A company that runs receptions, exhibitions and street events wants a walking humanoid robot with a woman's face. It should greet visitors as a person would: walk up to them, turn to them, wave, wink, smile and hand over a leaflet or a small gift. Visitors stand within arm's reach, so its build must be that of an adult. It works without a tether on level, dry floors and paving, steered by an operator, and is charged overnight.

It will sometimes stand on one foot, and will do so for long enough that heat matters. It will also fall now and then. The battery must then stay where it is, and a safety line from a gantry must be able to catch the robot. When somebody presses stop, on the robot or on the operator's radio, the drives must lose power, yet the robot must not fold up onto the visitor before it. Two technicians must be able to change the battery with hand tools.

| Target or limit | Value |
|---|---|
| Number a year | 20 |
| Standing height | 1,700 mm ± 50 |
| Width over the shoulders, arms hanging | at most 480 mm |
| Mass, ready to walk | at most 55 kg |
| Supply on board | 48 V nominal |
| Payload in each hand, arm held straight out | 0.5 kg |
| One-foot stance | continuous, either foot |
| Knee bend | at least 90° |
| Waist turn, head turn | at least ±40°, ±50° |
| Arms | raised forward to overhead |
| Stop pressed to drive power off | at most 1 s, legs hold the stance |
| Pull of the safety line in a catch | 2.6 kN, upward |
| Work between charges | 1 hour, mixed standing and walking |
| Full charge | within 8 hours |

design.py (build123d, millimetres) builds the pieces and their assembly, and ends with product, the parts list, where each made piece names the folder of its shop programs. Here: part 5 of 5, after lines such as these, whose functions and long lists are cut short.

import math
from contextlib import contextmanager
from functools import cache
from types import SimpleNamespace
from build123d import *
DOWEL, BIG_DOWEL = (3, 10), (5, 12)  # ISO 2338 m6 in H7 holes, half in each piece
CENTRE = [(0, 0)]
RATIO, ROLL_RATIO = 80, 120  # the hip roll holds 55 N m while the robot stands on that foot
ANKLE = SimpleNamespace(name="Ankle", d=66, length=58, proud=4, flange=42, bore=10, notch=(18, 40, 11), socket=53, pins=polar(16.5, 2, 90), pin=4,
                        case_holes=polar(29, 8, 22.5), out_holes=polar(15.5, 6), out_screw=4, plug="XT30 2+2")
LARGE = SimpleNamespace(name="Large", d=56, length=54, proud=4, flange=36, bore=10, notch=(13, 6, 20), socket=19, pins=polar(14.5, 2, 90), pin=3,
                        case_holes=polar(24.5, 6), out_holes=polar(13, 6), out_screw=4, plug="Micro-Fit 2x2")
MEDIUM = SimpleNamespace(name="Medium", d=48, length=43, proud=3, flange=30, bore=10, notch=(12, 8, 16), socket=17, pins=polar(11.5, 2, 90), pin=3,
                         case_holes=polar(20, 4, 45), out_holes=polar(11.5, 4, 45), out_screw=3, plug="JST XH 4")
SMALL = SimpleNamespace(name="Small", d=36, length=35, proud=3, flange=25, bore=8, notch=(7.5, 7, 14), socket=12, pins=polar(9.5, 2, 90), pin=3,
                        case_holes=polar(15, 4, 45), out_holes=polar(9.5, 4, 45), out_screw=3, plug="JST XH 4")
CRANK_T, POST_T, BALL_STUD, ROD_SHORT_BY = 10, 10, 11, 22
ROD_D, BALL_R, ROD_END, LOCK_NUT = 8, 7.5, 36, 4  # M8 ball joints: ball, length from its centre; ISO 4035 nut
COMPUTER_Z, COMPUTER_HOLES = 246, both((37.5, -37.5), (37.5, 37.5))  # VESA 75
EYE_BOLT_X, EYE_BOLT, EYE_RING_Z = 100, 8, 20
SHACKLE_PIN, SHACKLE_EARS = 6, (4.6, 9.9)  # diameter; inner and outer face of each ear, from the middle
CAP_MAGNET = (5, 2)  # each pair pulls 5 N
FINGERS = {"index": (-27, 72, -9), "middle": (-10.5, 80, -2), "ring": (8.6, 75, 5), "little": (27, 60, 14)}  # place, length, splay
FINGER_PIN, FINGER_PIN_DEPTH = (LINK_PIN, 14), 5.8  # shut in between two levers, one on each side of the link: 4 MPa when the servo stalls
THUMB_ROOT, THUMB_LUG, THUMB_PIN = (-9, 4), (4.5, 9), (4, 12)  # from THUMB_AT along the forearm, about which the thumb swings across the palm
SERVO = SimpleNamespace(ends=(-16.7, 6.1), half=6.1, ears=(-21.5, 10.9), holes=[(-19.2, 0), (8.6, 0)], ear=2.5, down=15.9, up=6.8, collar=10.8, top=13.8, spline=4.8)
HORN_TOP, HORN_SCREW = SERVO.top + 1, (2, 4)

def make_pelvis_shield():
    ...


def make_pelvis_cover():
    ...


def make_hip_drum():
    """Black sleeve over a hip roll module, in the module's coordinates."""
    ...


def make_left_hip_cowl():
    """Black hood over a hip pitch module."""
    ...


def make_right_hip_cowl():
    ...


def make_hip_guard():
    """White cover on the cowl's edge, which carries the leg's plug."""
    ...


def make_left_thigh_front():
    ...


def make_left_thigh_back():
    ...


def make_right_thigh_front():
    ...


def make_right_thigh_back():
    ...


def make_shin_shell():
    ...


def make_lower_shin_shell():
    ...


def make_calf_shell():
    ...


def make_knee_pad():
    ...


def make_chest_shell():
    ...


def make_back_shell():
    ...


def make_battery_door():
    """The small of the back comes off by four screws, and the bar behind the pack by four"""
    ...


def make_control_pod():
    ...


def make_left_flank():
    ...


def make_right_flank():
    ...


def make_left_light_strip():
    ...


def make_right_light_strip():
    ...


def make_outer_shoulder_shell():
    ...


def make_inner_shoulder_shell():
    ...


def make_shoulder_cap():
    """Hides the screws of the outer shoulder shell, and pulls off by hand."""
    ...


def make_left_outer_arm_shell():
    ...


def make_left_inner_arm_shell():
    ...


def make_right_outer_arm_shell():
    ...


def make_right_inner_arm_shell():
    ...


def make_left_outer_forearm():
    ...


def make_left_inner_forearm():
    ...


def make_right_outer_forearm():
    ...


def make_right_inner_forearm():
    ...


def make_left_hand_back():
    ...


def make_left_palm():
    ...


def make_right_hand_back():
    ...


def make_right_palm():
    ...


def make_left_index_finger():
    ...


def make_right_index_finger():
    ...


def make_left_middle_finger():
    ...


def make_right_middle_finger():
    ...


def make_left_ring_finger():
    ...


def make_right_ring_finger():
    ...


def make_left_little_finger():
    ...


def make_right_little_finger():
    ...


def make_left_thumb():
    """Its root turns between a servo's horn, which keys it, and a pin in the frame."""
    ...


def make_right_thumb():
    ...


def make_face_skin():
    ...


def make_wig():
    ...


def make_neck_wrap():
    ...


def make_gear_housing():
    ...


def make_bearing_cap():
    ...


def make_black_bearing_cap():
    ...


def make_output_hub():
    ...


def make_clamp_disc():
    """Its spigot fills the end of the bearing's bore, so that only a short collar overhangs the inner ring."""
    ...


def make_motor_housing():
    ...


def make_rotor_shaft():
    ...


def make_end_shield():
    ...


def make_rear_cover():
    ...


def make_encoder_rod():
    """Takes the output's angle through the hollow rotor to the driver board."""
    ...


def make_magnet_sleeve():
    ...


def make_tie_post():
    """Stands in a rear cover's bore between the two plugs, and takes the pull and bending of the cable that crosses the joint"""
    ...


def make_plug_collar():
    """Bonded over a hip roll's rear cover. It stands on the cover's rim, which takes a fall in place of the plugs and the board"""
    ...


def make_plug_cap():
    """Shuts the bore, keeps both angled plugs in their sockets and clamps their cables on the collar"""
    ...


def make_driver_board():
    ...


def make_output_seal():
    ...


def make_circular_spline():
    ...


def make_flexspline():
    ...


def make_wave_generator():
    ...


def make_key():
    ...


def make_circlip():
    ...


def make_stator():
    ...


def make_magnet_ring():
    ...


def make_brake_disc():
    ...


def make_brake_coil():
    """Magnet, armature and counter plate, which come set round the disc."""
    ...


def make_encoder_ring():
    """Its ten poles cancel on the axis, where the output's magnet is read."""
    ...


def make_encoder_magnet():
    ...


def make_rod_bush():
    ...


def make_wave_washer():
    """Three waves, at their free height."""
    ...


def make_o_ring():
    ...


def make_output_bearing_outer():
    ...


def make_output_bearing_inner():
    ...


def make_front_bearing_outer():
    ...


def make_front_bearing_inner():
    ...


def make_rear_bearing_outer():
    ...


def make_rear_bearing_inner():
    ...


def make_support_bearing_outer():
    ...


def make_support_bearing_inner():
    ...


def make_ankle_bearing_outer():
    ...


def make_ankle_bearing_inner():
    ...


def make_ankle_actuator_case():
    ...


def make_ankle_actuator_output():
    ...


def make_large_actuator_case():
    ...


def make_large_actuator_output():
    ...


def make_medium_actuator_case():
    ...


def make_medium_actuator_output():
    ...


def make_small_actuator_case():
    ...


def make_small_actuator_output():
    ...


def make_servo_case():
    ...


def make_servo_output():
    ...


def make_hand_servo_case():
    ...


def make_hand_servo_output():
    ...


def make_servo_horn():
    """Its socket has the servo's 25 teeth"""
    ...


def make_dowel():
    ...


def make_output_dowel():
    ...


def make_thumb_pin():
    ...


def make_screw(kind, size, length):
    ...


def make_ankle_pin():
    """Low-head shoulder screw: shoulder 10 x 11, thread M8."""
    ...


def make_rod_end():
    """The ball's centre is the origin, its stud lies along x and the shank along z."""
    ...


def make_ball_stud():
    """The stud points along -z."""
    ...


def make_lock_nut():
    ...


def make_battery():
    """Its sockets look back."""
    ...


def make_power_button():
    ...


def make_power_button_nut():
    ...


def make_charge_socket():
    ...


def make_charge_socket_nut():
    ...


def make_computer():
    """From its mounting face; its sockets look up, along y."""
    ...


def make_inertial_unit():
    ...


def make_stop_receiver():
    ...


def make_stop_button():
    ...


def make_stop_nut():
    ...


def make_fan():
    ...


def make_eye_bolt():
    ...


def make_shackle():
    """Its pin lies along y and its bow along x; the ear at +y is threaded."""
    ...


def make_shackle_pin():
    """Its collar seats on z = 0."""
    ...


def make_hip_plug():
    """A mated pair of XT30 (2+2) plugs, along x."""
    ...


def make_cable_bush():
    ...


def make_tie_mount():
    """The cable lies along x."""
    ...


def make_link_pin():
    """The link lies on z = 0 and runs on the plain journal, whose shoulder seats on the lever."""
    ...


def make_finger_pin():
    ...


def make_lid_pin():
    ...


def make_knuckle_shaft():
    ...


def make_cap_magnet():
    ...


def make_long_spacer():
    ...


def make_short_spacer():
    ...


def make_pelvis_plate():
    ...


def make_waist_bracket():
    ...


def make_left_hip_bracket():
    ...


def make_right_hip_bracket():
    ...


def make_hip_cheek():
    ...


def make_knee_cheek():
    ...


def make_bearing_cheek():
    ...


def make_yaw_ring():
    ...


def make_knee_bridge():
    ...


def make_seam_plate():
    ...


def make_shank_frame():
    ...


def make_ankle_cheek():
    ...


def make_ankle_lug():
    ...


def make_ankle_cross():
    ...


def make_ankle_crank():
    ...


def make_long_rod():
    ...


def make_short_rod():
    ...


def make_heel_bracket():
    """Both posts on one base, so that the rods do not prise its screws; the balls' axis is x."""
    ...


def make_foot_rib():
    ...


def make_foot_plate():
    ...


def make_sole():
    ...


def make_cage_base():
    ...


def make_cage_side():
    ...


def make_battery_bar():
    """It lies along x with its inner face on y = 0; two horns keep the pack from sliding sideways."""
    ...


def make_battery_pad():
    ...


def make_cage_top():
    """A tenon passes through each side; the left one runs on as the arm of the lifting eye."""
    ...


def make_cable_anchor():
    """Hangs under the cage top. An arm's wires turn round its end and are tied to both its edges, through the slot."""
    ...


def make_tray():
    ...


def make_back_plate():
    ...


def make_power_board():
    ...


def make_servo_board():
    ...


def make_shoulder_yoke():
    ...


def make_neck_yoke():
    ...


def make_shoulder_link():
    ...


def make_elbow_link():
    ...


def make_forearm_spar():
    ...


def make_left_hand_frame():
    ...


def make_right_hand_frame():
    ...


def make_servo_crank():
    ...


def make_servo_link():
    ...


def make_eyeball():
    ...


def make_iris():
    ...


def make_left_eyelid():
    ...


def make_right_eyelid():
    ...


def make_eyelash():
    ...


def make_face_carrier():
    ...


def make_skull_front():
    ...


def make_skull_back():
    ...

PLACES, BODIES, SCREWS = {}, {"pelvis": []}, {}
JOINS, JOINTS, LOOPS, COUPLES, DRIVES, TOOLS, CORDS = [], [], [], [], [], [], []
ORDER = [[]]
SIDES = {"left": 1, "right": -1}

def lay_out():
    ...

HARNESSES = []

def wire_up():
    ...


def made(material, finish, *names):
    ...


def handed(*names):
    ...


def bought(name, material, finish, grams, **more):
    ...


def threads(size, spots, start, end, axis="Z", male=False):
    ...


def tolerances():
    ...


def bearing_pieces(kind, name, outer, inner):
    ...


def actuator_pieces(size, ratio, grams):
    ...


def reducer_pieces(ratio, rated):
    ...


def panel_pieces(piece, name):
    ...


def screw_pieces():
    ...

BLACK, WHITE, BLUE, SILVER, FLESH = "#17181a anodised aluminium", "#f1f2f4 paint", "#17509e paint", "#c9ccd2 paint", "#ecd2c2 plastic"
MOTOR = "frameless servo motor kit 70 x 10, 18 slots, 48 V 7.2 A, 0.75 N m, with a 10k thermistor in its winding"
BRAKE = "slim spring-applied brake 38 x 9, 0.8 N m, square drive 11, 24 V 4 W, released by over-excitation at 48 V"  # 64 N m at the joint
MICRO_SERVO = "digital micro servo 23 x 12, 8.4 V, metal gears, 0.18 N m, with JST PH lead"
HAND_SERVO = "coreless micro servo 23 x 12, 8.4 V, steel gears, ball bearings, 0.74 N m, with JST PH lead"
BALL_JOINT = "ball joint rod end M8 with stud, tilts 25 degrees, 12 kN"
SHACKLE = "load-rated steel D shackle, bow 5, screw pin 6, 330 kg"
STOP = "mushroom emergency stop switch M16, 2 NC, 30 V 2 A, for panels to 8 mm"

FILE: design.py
def parts_list():
    return {
        **made("aluminium 7075-T6", "aluminium", "Gear housing", "Bearing cap", "Output hub", "End shield", "Seam plate", "Servo link"),
        **made("aluminium 7075-T6", BLACK, "Motor housing", "Rear cover", "Pelvis plate", "Waist bracket", *handed("hip bracket"), "Hip cheek", "Knee cheek",
               "Bearing cheek", "Yaw ring", "Knee bridge", "Shank frame", "Ankle cheek", "Ankle lug", "Ankle crank", "Heel bracket", "Foot rib", "Foot plate",
               "Cage base", "Cage side", "Cage top", "Tray", "Back plate", "Battery bar", "Shoulder yoke", "Neck yoke", "Shoulder link", "Elbow link", "Forearm spar"),
        "Black bearing cap": {"folder": "bearing_cap", "material": "aluminium 7075-T6", "finish": BLACK},
        **made("alloy steel 42CrMo4", "blackened steel", "Rotor shaft", "Clamp disc", "Ankle cross", "Link pin"),
        **made("stainless steel 304", "stainless steel", "Knuckle shaft"),
        **made("steel C45", "blackened steel", "Long rod", "Short rod"),
        **made("brass C360", "brass", "Encoder rod", "Magnet sleeve"),
        **made("rubber", "#3a3c40 rubber", "Sole"),
        **made("foam", "black foam", "Battery pad"),
        **made("FR4", "#17181a plastic", "Driver board", "Power board", "Servo board"),
        **made("PA12", WHITE, "Pelvis shield", "Shin shell", "Lower shin shell", "Calf shell", "Chest shell", "Back shell", "Outer shoulder shell", "Inner shoulder shell",
               "Battery door", "Hip guard", *handed("thigh front", "thigh back", "outer arm shell", "inner arm shell")),
        **made("PA12", BLUE, "Knee pad", "Shoulder cap", *handed("flank")),
        **made("PA12", SILVER, *handed("outer forearm", "inner forearm", "hand back", "palm", "thumb", "hand frame", *(f"{key} finger" for key in FINGERS))),
        **made("PA12", "#17181a paint", "Pelvis cover", "Hip drum", "Tie post", "Plug collar", "Plug cap", *handed("hip cowl")),
        **made("PA12", "white plastic", "Face carrier", "Skull front", "Skull back", "Servo crank", "Cable anchor"),
        **made("PA12", "#e3c53a paint", "Control pod"),
        **made("resin", "white plastic", "Eyeball"),
        **made("resin", FLESH, *handed("eyelid")),
        **made("silicone", FLESH, "Face skin"),
        **reducer_pieces(RATIO, 63),
        **reducer_pieces(ROLL_RATIO, 67),
        "Stator": bought(MOTOR, "laminated silicon steel and copper", "copper", 193),
        "Magnet ring": bought(MOTOR, "steel ring with neodymium magnets", "nickel", 60),
        "Brake coil": bought(BRAKE, "steel", "zinc steel", 44),
        "Brake disc": bought(BRAKE, "steel", "grey steel", 7),
        "Encoder ring": bought("encoder ring magnet 13 x 7 x 3, sintered N42SH, 10 poles, radially magnetised", "neodymium", "nickel", 2.1),
        "Encoder magnet": bought("encoder magnet 3 x 1, diametral", "neodymium", "nickel", 0.05),
        "Rod bush": bought("polymer plain bush 3 x 4.5 x 3", "acetal", "grey plastic", 0.04),
        "Wave washer": bought("wave washer for a 16 mm bearing, 1.4 free, 15 N at 1.0", "spring steel", "blackened steel", 0.07, flexible=True),
        **{name: {"bought": f"ISO2338 {d}x{length}"} for name, (d, length) in (("Dowel", DOWEL), ("Output dowel", BIG_DOWEL), ("Thumb pin", THUMB_PIN), ("Finger pin", FINGER_PIN))},
        "O ring": {"bought": "ORING 85x1", "material": "rubber NBR"},
        "Output seal": bought("shaft seal 58 x 66 x 3.6, one lip", "rubber NBR", "black rubber", 3),
        "Key": bought("parallel key DIN 6885 A 4 x 4 x 10", "steel", "steel", 1.1),
        "Circlip": bought("external circlip DIN 471 11", "spring steel", "blackened steel", 0.4, flexible=True),
        **bearing_pieces("Output", "crossed roller bearing 50 x 80 x 13, split outer ring, 20.9 kN", 157, 113),
        **bearing_pieces("Front", "sealed deep groove ball bearing 12 x 21 x 5, clearance C3", 4, 2),
        **bearing_pieces("Rear", "sealed deep groove ball bearing 8 x 16 x 5", 2.5, 1.3),
        **bearing_pieces("Support", "thin section bearing 40 x 52 x 7, radial, 3.4 kN", 18, 15),
        **bearing_pieces("Ankle", "sealed deep groove ball bearing 10 x 26 x 8", 12, 7),
        **actuator_pieces(ANKLE, 36, 600),
        **actuator_pieces(LARGE, 36, 380),
        **actuator_pieces(MEDIUM, 48, 240),
        **actuator_pieces(SMALL, 36, 110),
        "Servo case": bought(MICRO_SERVO, "pa6, glass-filled", "black plastic", 12.7),
        "Servo output": bought(MICRO_SERVO, "brass", "brass", 0.7),
        "Hand servo case": bought(HAND_SERVO, "aluminium", BLACK, 19),
        "Hand servo output": bought(HAND_SERVO, "steel", "steel", 1, threads=threads(HORN_SCREW[0], CENTRE, SERVO.top, SERVO.top - HORN_SCREW[1])),
        "Servo horn": bought("aluminium servo horn, 25-tooth spline, arm 9", "aluminium", "aluminium", 0.6),
        "Rod end": bought(BALL_JOINT, "steel", "blackened steel", 32, threads=threads(ROD_D, CENTRE, ROD_END, ROD_SHORT_BY - 2)),
        "Ball stud": bought(BALL_JOINT, "bearing steel", "chrome", 20, threads=threads(ROD_D, CENTRE, -BALL_STUD, 0.5 - BALL_STUD - CRANK_T, male=True)),
        "Lock nut": {"bought": f"ISO4035 M{ROD_D}", "finish": "blackened steel"},
        "Ankle pin": bought("low head shoulder screw 10 x 11, M8", "steel", "bright steel", 13, threads=threads(8, CENTRE, -11, -20, male=True)),
        "Lid pin": {"bought": "ISO2338 2x30"},
        "Cap magnet": {"bought": "MAGNET {}x{}".format(*CAP_MAGNET)},
        "Long spacer": bought("aluminium round spacer M3 x 8, plain, outside 6", "aluminium", "aluminium", 0.4),
        "Short spacer": bought("nylon round spacer M3 x 4, plain, outside 6", "nylon", "white plastic", 0.1),
        "Battery": bought("lithium-ion battery pack 13S3P, 48 V 14 Ah, with 30 A protection board (60 A for 5 s), thermistor, switch input and 3 A charge port", "ABS", "black plastic", 3400),
        **panel_pieces("Power button", "latching push button switch M12, 1 NO, 60 V 0.5 A"),
        **panel_pieces("Charge socket", "DC panel socket M12 for a 5.5 x 2.5 plug, 60 V 5 A"),
        "Computer": bought("embedded computer 12 V 25 W with four CAN ports, isolated inputs and output and radio link, VESA 75", "aluminium", BLACK, 650, threads=threads(4, COMPUTER_HOLES, 0, 8)),
        "Inertial unit": bought("inertial measuring unit with CAN, 9 to 60 V", "aluminium", "#c0281e paint", 30),
        "Stop receiver": bought("radio stop receiver 12 V with two relay contacts", "ABS", "black plastic", 30),
        "Stop button": bought(STOP, "PA6", "#c0281e plastic", 24, threads=threads(16, CENTRE, 0, -14, male=True)),
        "Stop nut": bought(STOP, "PA6", "black plastic", 1, threads=threads(16, CENTRE, 0, 3)),
        "Fan": bought("seven-blade cooling fan 4010, 12 V 1 W", "PBT", "black plastic", 14),
        "Hip plug": bought("XT30 (2+2) plug and socket, mated", "PA6", "#e3c53a plastic", 4),
        "Cable bush": bought("ribbed nylon cable bushing for a 10 mm hole, bore 8.2", "nylon", "black plastic", 0.2),
        "Tie mount": bought("self-adhesive cable tie mount 8 x 8", "PA6", "black plastic", 0.2),
        "Eye bolt": bought("high-tensile lifting eye M8 x 13, stainless, 300 kg", "stainless steel", "stainless steel", 50, threads=threads(EYE_BOLT, CENTRE, 0, -13, male=True)),
        "Shackle": bought(SHACKLE, "steel", "zinc steel", 16, threads=threads(SHACKLE_PIN, CENTRE, *SHACKLE_EARS, "Y")),
        "Shackle pin": bought(SHACKLE, "steel", "zinc steel", 7, threads=threads(SHACKLE_PIN, CENTRE, -sum(SHACKLE_EARS), -2 * SHACKLE_EARS[1], male=True)),
        **{name: bought("LED neon strip 4 x 5 in a PVC jacket, 185 long, 12 V 1 W, blue", "PVC", "#9db8ff plastic", 6) for name in handed("light strip")},
        "Iris": bought("doll's eye iris lens 14 mm, dark brown", "acrylic", "#2a1a14 plastic", 0.4),
        "Eyelash": bought("false eyelash strip", "PBT", "black plastic", 0.1),
        "Neck wrap": bought("ruffled neck wrap with rear closure", "fabric", "#101013 fabric", 35),
        "Wig": bought("bob wig with fringe, synthetic fibre", "fabric", "#211a18 fabric", 150),
        **screw_pieces(),
    }


MAIN_AXES = ["waist", "neck pan", "neck tilt", *(f"{name} {axis}" for name in SIDES for axis in (
    "hip roll", "hip pitch", "hip yaw", "knee", "ankle pitch", "ankle roll", "shoulder pitch", "shoulder roll", "arm twist", "elbow", "wrist",
    "fingers", "thumb", "eye", "eyelid", "smile"))]


def posture(seconds, angles):
    return {"move": {axis: angles.get(axis, 0) for axis in MAIN_AXES}, "seconds": seconds}


def step(swing, stance):
    """The knee comes up, then the foot reaches forward, while the arms swing against the legs."""
    columns = {"waist": (4 * SIDES[swing], 8 * SIDES[swing]), "neck pan": (-4 * SIDES[swing], -8 * SIDES[swing]),
               f"{swing} hip roll": (3, 2), f"{swing} hip pitch": (16, 15), f"{swing} hip yaw": (4, 8), f"{swing} knee": (42, 6),
               f"{swing} ankle pitch": (-6, 8), f"{swing} ankle roll": (-3, -2), f"{swing} shoulder pitch": (-6, -14), f"{swing} elbow": (-8, -15),
               f"{stance} hip pitch": (0, -10), f"{stance} knee": (3, 3), f"{stance} ankle pitch": (-3, -7), f"{stance} shoulder pitch": (14, 32)}
    return [posture(0.55, {axis: angles[k] for axis, angles in columns.items()}) for k in (0, 1)]


def wave(seconds, twist, wink):
    return posture(seconds, {"waist": 15, "neck pan": 18, "neck tilt": -4, "right shoulder pitch": 85, "right shoulder roll": 22, "right arm twist": twist,
                             "right elbow": -4, "right wrist": -70, "left shoulder pitch": 8, "left shoulder roll": 4, "left arm twist": 15, "left elbow": -58,
                             "left wrist": 25, "left fingers": 65, "left thumb": 80, "left eye": 12, "right eye": 12, "left eyelid": wink, "right eyelid": wink / 5,
                             "left smile": 25, "right smile": 25})


SHOW = [*step("left", "right"), *step("right", "left"), posture(0.5, {"left knee": 12, "left hip pitch": 4, "left ankle pitch": -8}),
        wave(1, 20, 0), wave(0.45, -18, 42), wave(0.45, 20, 0), wave(0.45, -18, 0), posture(1, {})]


def copies(piece, shape):
    return [place * shape for place in PLACES[piece]]


if __name__ == "__main__":
    lay_out()
    wire_up()
    assembly = Compound(children=[
        *copies("Pelvis plate", make_pelvis_plate()),  # Pelvis plate
        *copies("Waist bracket", make_waist_bracket()),  # Waist bracket
        *copies("Inertial unit", make_inertial_unit()),  # Inertial unit
        *copies("Gear housing", make_gear_housing()),  # Gear housing
        *copies("Output bearing outer", make_output_bearing_outer()),  # Output bearing outer
        *copies("Output bearing inner", make_output_bearing_inner()),  # Output bearing inner
        *copies("Output hub", make_output_hub()),  # Output hub
        *copies("Black bearing cap", make_black_bearing_cap()),  # Black bearing cap
        *copies("Output seal", make_output_seal()),  # Output seal
        *copies("Output dowel", make_output_dowel()),  # Output dowel
        *copies("Clamp disc", make_clamp_disc()),  # Clamp disc
        *copies("Flexspline", make_flexspline()),  # Flexspline
        *copies("Circular spline", make_circular_spline()),  # Circular spline
        *copies("Encoder rod", make_encoder_rod()),  # Encoder rod
        *copies("Magnet sleeve", make_magnet_sleeve()),  # Magnet sleeve
        *copies("Encoder magnet", make_encoder_magnet()),  # Encoder magnet
        *copies("O ring", make_o_ring()),  # O ring
        *copies("Motor housing", make_motor_housing()),  # Motor housing
        *copies("Front bearing outer", make_front_bearing_outer()),  # Front bearing outer
        *copies("Front bearing inner", make_front_bearing_inner()),  # Front bearing inner
        *copies("Stator", make_stator()),  # Stator
        *copies("Rotor shaft", make_rotor_shaft()),  # Rotor shaft
        *copies("Magnet ring", make_magnet_ring()),  # Magnet ring
        *copies("Rod bush", make_rod_bush()),  # Rod bush
        *copies("Brake disc", make_brake_disc()),  # Brake disc
        *copies("Key", make_key()),  # Key
        *copies("Wave generator", make_wave_generator()),  # Wave generator
        *copies("Circlip", make_circlip()),  # Circlip
        *copies("End shield", make_end_shield()),  # End shield
        *copies("Wave washer", make_wave_washer()),  # Wave washer
        *copies("Rear bearing outer", make_rear_bearing_outer()),  # Rear bearing outer
        *copies("Rear bearing inner", make_rear_bearing_inner()),  # Rear bearing inner
        *copies("Brake coil", make_brake_coil()),  # Brake coil
        *copies("Encoder ring", make_encoder_ring()),  # Encoder ring
        *copies("Driver board", make_driver_board()),  # Driver board
        *copies("Rear cover", make_rear_cover()),  # Rear cover
        *copies("Tie post", make_tie_post()),  # Tie post
        *copies("Hip circular spline", make_circular_spline()),  # Hip circular spline
        *copies("Hip flexspline", make_flexspline()),  # Hip flexspline
        *copies("Hip wave generator", make_wave_generator()),  # Hip wave generator
        *copies("Hip drum", make_hip_drum()),  # Hip drum

        *copies("Plug collar", make_plug_collar()),  # Plug collar
        *copies("Plug cap", make_plug_cap()),  # Plug cap
        *copies("Left hip bracket", make_left_hip_bracket()),  # Left hip bracket
        *copies("Bearing cap", make_bearing_cap()),  # Bearing cap
        *copies("Left hip cowl", make_left_hip_cowl()),  # Left hip cowl
        *copies("Hip guard", make_hip_guard()),  # Hip guard
        *copies("Yaw ring", make_yaw_ring()),  # Yaw ring
        *copies("Hip cheek", make_hip_cheek()),  # Hip cheek
        *copies("Knee bridge", make_knee_bridge()),  # Knee bridge
        *copies("Knee cheek", make_knee_cheek()),  # Knee cheek
        *copies("Bearing cheek", make_bearing_cheek()),  # Bearing cheek
        *copies("Support bearing outer", make_support_bearing_outer()),  # Support bearing outer
        *copies("Support bearing inner", make_support_bearing_inner()),  # Support bearing inner
        *copies("Tie mount", make_tie_mount()),  # Tie mount
        *copies("Shank frame", make_shank_frame()),  # Shank frame
        *copies("Ankle actuator case", make_ankle_actuator_case()),  # Ankle actuator case
        *copies("Ankle actuator output", make_ankle_actuator_output()),  # Ankle actuator output
        *copies("Large actuator case", make_large_actuator_case()),  # Large actuator case
        *copies("Large actuator output", make_large_actuator_output()),  # Large actuator output
        *copies("Foot plate", make_foot_plate()),  # Foot plate
        *copies("Dowel", make_dowel()),  # Dowel
        *copies("Ankle cross", make_ankle_cross()),  # Ankle cross
        *copies("Ankle lug", make_ankle_lug()),  # Ankle lug
        *copies("Ankle bearing outer", make_ankle_bearing_outer()),  # Ankle bearing outer
        *copies("Ankle bearing inner", make_ankle_bearing_inner()),  # Ankle bearing inner
        *copies("Ankle pin", make_ankle_pin()),  # Ankle pin
        *copies("Foot rib", make_foot_rib()),  # Foot rib
        *copies("Heel bracket", make_heel_bracket()),  # Heel bracket
        *copies("Sole", make_sole()),  # Sole
        *copies("Ankle cheek", make_ankle_cheek()),  # Ankle cheek
        *copies("Ankle crank", make_ankle_crank()),  # Ankle crank
        *copies("Long rod", make_long_rod()),  # Long rod
        *copies("Lock nut", make_lock_nut()),  # Lock nut
        *copies("Rod end", make_rod_end()),  # Rod end
        *copies("Ball stud", make_ball_stud()),  # Ball stud
        *copies("Short rod", make_short_rod()),  # Short rod
        *copies("Hip plug", make_hip_plug()),  # Hip plug
        *copies("Right hip bracket", make_right_hip_bracket()),  # Right hip bracket
        *copies("Right hip cowl", make_right_hip_cowl()),  # Right hip cowl
        *copies("Pelvis cover", make_pelvis_cover()),  # Pelvis cover
        *copies("Cage base", make_cage_base()),  # Cage base
        *copies("Cage side", make_cage_side()),  # Cage side
        *copies("Tray", make_tray()),  # Tray
        *copies("Computer", make_computer()),  # Computer
        *copies("Long spacer", make_long_spacer()),  # Long spacer
        *copies("Power board", make_power_board()),  # Power board
        *copies("Cage top", make_cage_top()),  # Cage top
        *copies("Cable anchor", make_cable_anchor()),  # Cable anchor
        *copies("Small actuator case", make_small_actuator_case()),  # Small actuator case
        *copies("Small actuator output", make_small_actuator_output()),  # Small actuator output
        *copies("Back plate", make_back_plate()),  # Back plate
        *copies("Control pod", make_control_pod()),  # Control pod
        *copies("Stop button", make_stop_button()),  # Stop button
        *copies("Stop nut", make_stop_nut()),  # Stop nut
        *copies("Power button", make_power_button()),  # Power button
        *copies("Power button nut", make_power_button_nut()),  # Power button nut
        *copies("Charge socket", make_charge_socket()),  # Charge socket
        *copies("Charge socket nut", make_charge_socket_nut()),  # Charge socket nut
        *copies("Fan", make_fan()),  # Fan
        *copies("Stop receiver", make_stop_receiver()),  # Stop receiver
        *copies("Battery", make_battery()),  # Battery
        *copies("Battery bar", make_battery_bar()),  # Battery bar
        *copies("Battery pad", make_battery_pad()),  # Battery pad
        *copies("Neck yoke", make_neck_yoke()),  # Neck yoke
        *copies("Cable bush", make_cable_bush()),  # Cable bush
        *copies("Face carrier", make_face_carrier()),  # Face carrier
        *copies("Left eyelid", make_left_eyelid()),  # Left eyelid
        *copies("Eyelash", make_eyelash()),  # Eyelash
        *copies("Right eyelid", make_right_eyelid()),  # Right eyelid
        *copies("Lid pin", make_lid_pin()),  # Lid pin
        *copies("Eyeball", make_eyeball()),  # Eyeball
        *copies("Iris", make_iris()),  # Iris
        *copies("Servo case", make_servo_case()),  # Servo case
        *copies("Servo output", make_servo_output()),  # Servo output
        *copies("Servo crank", make_servo_crank()),  # Servo crank
        *copies("Servo link", make_servo_link()),  # Servo link
        *copies("Link pin", make_link_pin()),  # Link pin
        *copies("Servo board", make_servo_board()),  # Servo board
        *copies("Pelvis shield", make_pelvis_shield()),  # Pelvis shield
        *copies("Chest shell", make_chest_shell()),  # Chest shell
        *copies("Back shell", make_back_shell()),  # Back shell
        *copies("Battery door", make_battery_door()),  # Battery door
        *copies("Left flank", make_left_flank()),  # Left flank
        *copies("Left light strip", make_left_light_strip()),  # Left light strip
        *copies("Right flank", make_right_flank()),  # Right flank
        *copies("Right light strip", make_right_light_strip()),  # Right light strip
        *copies("Left thigh front", make_left_thigh_front()),  # Left thigh front
        *copies("Seam plate", make_seam_plate()),  # Seam plate
        *copies("Left thigh back", make_left_thigh_back()),  # Left thigh back
        *copies("Shin shell", make_shin_shell()),  # Shin shell
        *copies("Lower shin shell", make_lower_shin_shell()),  # Lower shin shell
        *copies("Knee pad", make_knee_pad()),  # Knee pad
        *copies("Calf shell", make_calf_shell()),  # Calf shell
        *copies("Shoulder yoke", make_shoulder_yoke()),  # Shoulder yoke
        *copies("Shoulder link", make_shoulder_link()),  # Shoulder link
        *copies("Medium actuator case", make_medium_actuator_case()),  # Medium actuator case
        *copies("Medium actuator output", make_medium_actuator_output()),  # Medium actuator output
        *copies("Elbow link", make_elbow_link()),  # Elbow link
        *copies("Forearm spar", make_forearm_spar()),  # Forearm spar
        *copies("Short spacer", make_short_spacer()),  # Short spacer
        *copies("Left hand frame", make_left_hand_frame()),  # Left hand frame
        *copies("Hand servo case", make_hand_servo_case()),  # Hand servo case
        *copies("Hand servo output", make_hand_servo_output()),  # Hand servo output
        *copies("Servo horn", make_servo_horn()),  # Servo horn
        *copies("Left thumb", make_left_thumb()),  # Left thumb
        *copies("Left ring finger", make_left_ring_finger()),  # Left ring finger
        *copies("Left index finger", make_left_index_finger()),  # Left index finger
        *copies("Left middle finger", make_left_middle_finger()),  # Left middle finger
        *copies("Left little finger", make_left_little_finger()),  # Left little finger
        *copies("Knuckle shaft", make_knuckle_shaft()),  # Knuckle shaft
        *copies("Finger pin", make_finger_pin()),  # Finger pin
        *copies("Thumb pin", make_thumb_pin()),  # Thumb pin
        *copies("Inner shoulder shell", make_inner_shoulder_shell()),  # Inner shoulder shell
        *copies("Left inner arm shell", make_left_inner_arm_shell()),  # Left inner arm shell
        *copies("Left inner forearm", make_left_inner_forearm()),  # Left inner forearm
        *copies("Left palm", make_left_palm()),  # Left palm
        *copies("Outer shoulder shell", make_outer_shoulder_shell()),  # Outer shoulder shell
        *copies("Left outer arm shell", make_left_outer_arm_shell()),  # Left outer arm shell
        *copies("Left outer forearm", make_left_outer_forearm()),  # Left outer forearm
        *copies("Left hand back", make_left_hand_back()),  # Left hand back
        *copies("Shoulder cap", make_shoulder_cap()),  # Shoulder cap
        *copies("Cap magnet", make_cap_magnet()),  # Cap magnet
        *copies("Right thigh front", make_right_thigh_front()),  # Right thigh front
        *copies("Right thigh back", make_right_thigh_back()),  # Right thigh back
        *copies("Right hand frame", make_right_hand_frame()),  # Right hand frame
        *copies("Right thumb", make_right_thumb()),  # Right thumb
        *copies("Right ring finger", make_right_ring_finger()),  # Right ring finger
        *copies("Right index finger", make_right_index_finger()),  # Right index finger
        *copies("Right middle finger", make_right_middle_finger()),  # Right middle finger
        *copies("Right little finger", make_right_little_finger()),  # Right little finger
        *copies("Right inner arm shell", make_right_inner_arm_shell()),  # Right inner arm shell
        *copies("Right inner forearm", make_right_inner_forearm()),  # Right inner forearm
        *copies("Right palm", make_right_palm()),  # Right palm
        *copies("Right outer arm shell", make_right_outer_arm_shell()),  # Right outer arm shell
        *copies("Right outer forearm", make_right_outer_forearm()),  # Right outer forearm
        *copies("Right hand back", make_right_hand_back()),  # Right hand back
        *copies("Eye bolt", make_eye_bolt()),  # Eye bolt
        *copies("Shackle", make_shackle()),  # Shackle
        *copies("Shackle pin", make_shackle_pin()),  # Shackle pin
        *copies("Neck wrap", make_neck_wrap()),  # Neck wrap
        *copies("Skull front", make_skull_front()),  # Skull front
        *copies("Skull back", make_skull_back()),  # Skull back
        *copies("Face skin", make_face_skin()),  # Face skin
        *copies("Wig", make_wig()),  # Wig
        *copies("Countersunk screw M3x10", make_screw("ISO10642", 3, 10)),  # Countersunk screw M3x10
        *copies("Countersunk screw M3x12", make_screw("ISO10642", 3, 12)),  # Countersunk screw M3x12
        *copies("Countersunk screw M4x12", make_screw("ISO10642", 4, 12)),  # Countersunk screw M4x12
        *copies("Countersunk screw M4x16", make_screw("ISO10642", 4, 16)),  # Countersunk screw M4x16
        *copies("Countersunk screw M4x20", make_screw("ISO10642", 4, 20)),  # Countersunk screw M4x20
        *copies("Countersunk screw M5x12", make_screw("ISO10642", 5, 12)),  # Countersunk screw M5x12
        *copies("Countersunk screw M5x16", make_screw("ISO10642", 5, 16)),  # Countersunk screw M5x16
        *copies("Cap screw M2x4", make_screw("ISO4762", 2, 4)),  # Cap screw M2x4
        *copies("Cap screw M2.5x14", make_screw("ISO4762", 2.5, 14)),  # Cap screw M2.5x14
        *copies("Cap screw M3x12", make_screw("ISO4762", 3, 12)),  # Cap screw M3x12
        *copies("Cap screw M3x14", make_screw("ISO4762", 3, 14)),  # Cap screw M3x14
        *copies("Cap screw M3x16", make_screw("ISO4762", 3, 16)),  # Cap screw M3x16
        *copies("Cap screw M4x25", make_screw("ISO4762", 4, 25)),  # Cap screw M4x25
        *copies("Cap screw M5x20", make_screw("ISO4762", 5, 20)),  # Cap screw M5x20
        *copies("Button screw M2.5x8", make_screw("ISO7380", 2.5, 8)),  # Button screw M2.5x8
        *copies("Button screw M2.5x10", make_screw("ISO7380", 2.5, 10)),  # Button screw M2.5x10
        *copies("Button screw M3x6", make_screw("ISO7380", 3, 6)),  # Button screw M3x6
        *copies("Button screw M3x8", make_screw("ISO7380", 3, 8)),  # Button screw M3x8
        *copies("Button screw M3x10", make_screw("ISO7380", 3, 10)),  # Button screw M3x10
        *copies("Button screw M3x12", make_screw("ISO7380", 3, 12)),  # Button screw M3x12
        *copies("Button screw M3x14", make_screw("ISO7380", 3, 14)),  # Button screw M3x14
        *copies("Button screw M3x16", make_screw("ISO7380", 3, 16)),  # Button screw M3x16
        *copies("Button screw M4x12", make_screw("ISO7380", 4, 12)),  # Button screw M4x12
        *copies("Button screw M4x16", make_screw("ISO7380", 4, 16)),  # Button screw M4x16
        *copies("Button screw M4x20", make_screw("ISO7380", 4, 20)),  # Button screw M4x20
        *copies("Button screw M5x16", make_screw("ISO7380", 5, 16)),  # Button screw M5x16
        *copies("Low head screw M4x10", make_screw("LOW", 4, 10)),  # Low head screw M4x10
        *copies("Tapping screw 2.2x6.5", make_screw("TAPPING", 2.2, 6.5)),  # Tapping screw 2.2x6.5
        *copies("Tapping screw 2.2x9.5", make_screw("TAPPING", 2.2, 9.5)),  # Tapping screw 2.2x9.5
        *copies("Tapping screw 2.9x9.5", make_screw("TAPPING", 2.9, 9.5)),  # Tapping screw 2.9x9.5
        *copies("Tapping screw 2.9x16", make_screw("TAPPING", 2.9, 16)),  # Tapping screw 2.9x16
        *copies("Tapping screw 2.9x19", make_screw("TAPPING", 2.9, 19)),  # Tapping screw 2.9x19
    ])

    product = {
        "name": "Female-faced walking android",
        "yearly": 20,
        "pieces": parts_list(),
        "tolerances": tolerances(),
        "bodies": BODIES,
        "joins": JOINS,
        "joints": JOINTS,
        "loops": LOOPS,
        "couples": COUPLES,
        "drives": DRIVES,
        "tools": TOOLS,
        "balances": True,
        # BAT, 48 V 30 A (60 A for 5 s): battery pack, by an XT60 lead to the power board. The power button and the charge socket go to the pack's protection board.
        # DRIVES, 48 V 29 A: BAT through a relay and a bank of transistors in series, each opened by its own contacts of the stop button and the radio stop.
        #   The computer sees a stop at once and has 0.6 s to set both feet down; then the rail is cut and the brakes of waist, hips, knees and ankles hold the stance.
        #   The rail stays off until the operator arms it; the computer first reads back that both switches have opened.
        #   Above 56.5 V a chopper burns what the drives feed back.
        #   Each bus is a twisted pair, and ends in 120 ohms on the power board and in the terminator of one bought actuator at its far end.
        #   Each leg, its own bus: driver boards of hip roll, hip pitch, hip yaw and knee, then both ankle actuators, in a chain. 15 A blade fuse, XT30 plugs (15 A, 30 A peak),
        #     AWG16 silicone wire (21 A). Hip pitch and knee at rated torque and full speed take 13 A; the controller holds a leg to that, and to 26 A for 0.3 s.
        #   Waist, 7.5 A, bus 3: its driver board, then the inertial unit.
        #   Each arm, 3 A, bus 3 or 4: actuators of shoulder pitch, shoulder roll, twist and elbow, the hand's servo board, the wrist actuator.
        #   Neck, 2 A, bus 4: pan and tilt actuators, then the head's servo board.
        #   A driver board feeds its motor (7.2 A, 20 A peak) and brake (0.17 A, 0.33 A to release) by their leads; both encoders are chips on its underside.
        #     It reads the winding's thermistor by a third lead, and another under its bridges; from 110 C it warns the computer, and at 130 C it sets the brake.
        # +12V, 2.5 A: converter on the power board, to the computer and, through a 1 A fuse, to stop channels, relay, chopper and radio stop. The stop button has the only Molex SL plug.
        # 12V_FAN, 1 A: a second converter with its own fuse and current limit, to the fan and, through a further fuse, the light strips; a short there leaves the stop channels their supply.
        # +8V4, 3.5 A: converter on each servo board, to the micro servos (1.7 A each at stall in the hands) by their leads.
        "cables": CORDS,
        "harnesses": HARNESSES,
        "order": ORDER[0],
        "show": SHOW,
        "spec": {"size": [None, None, 1700], "grams": 45000, "volts": 48},
    }
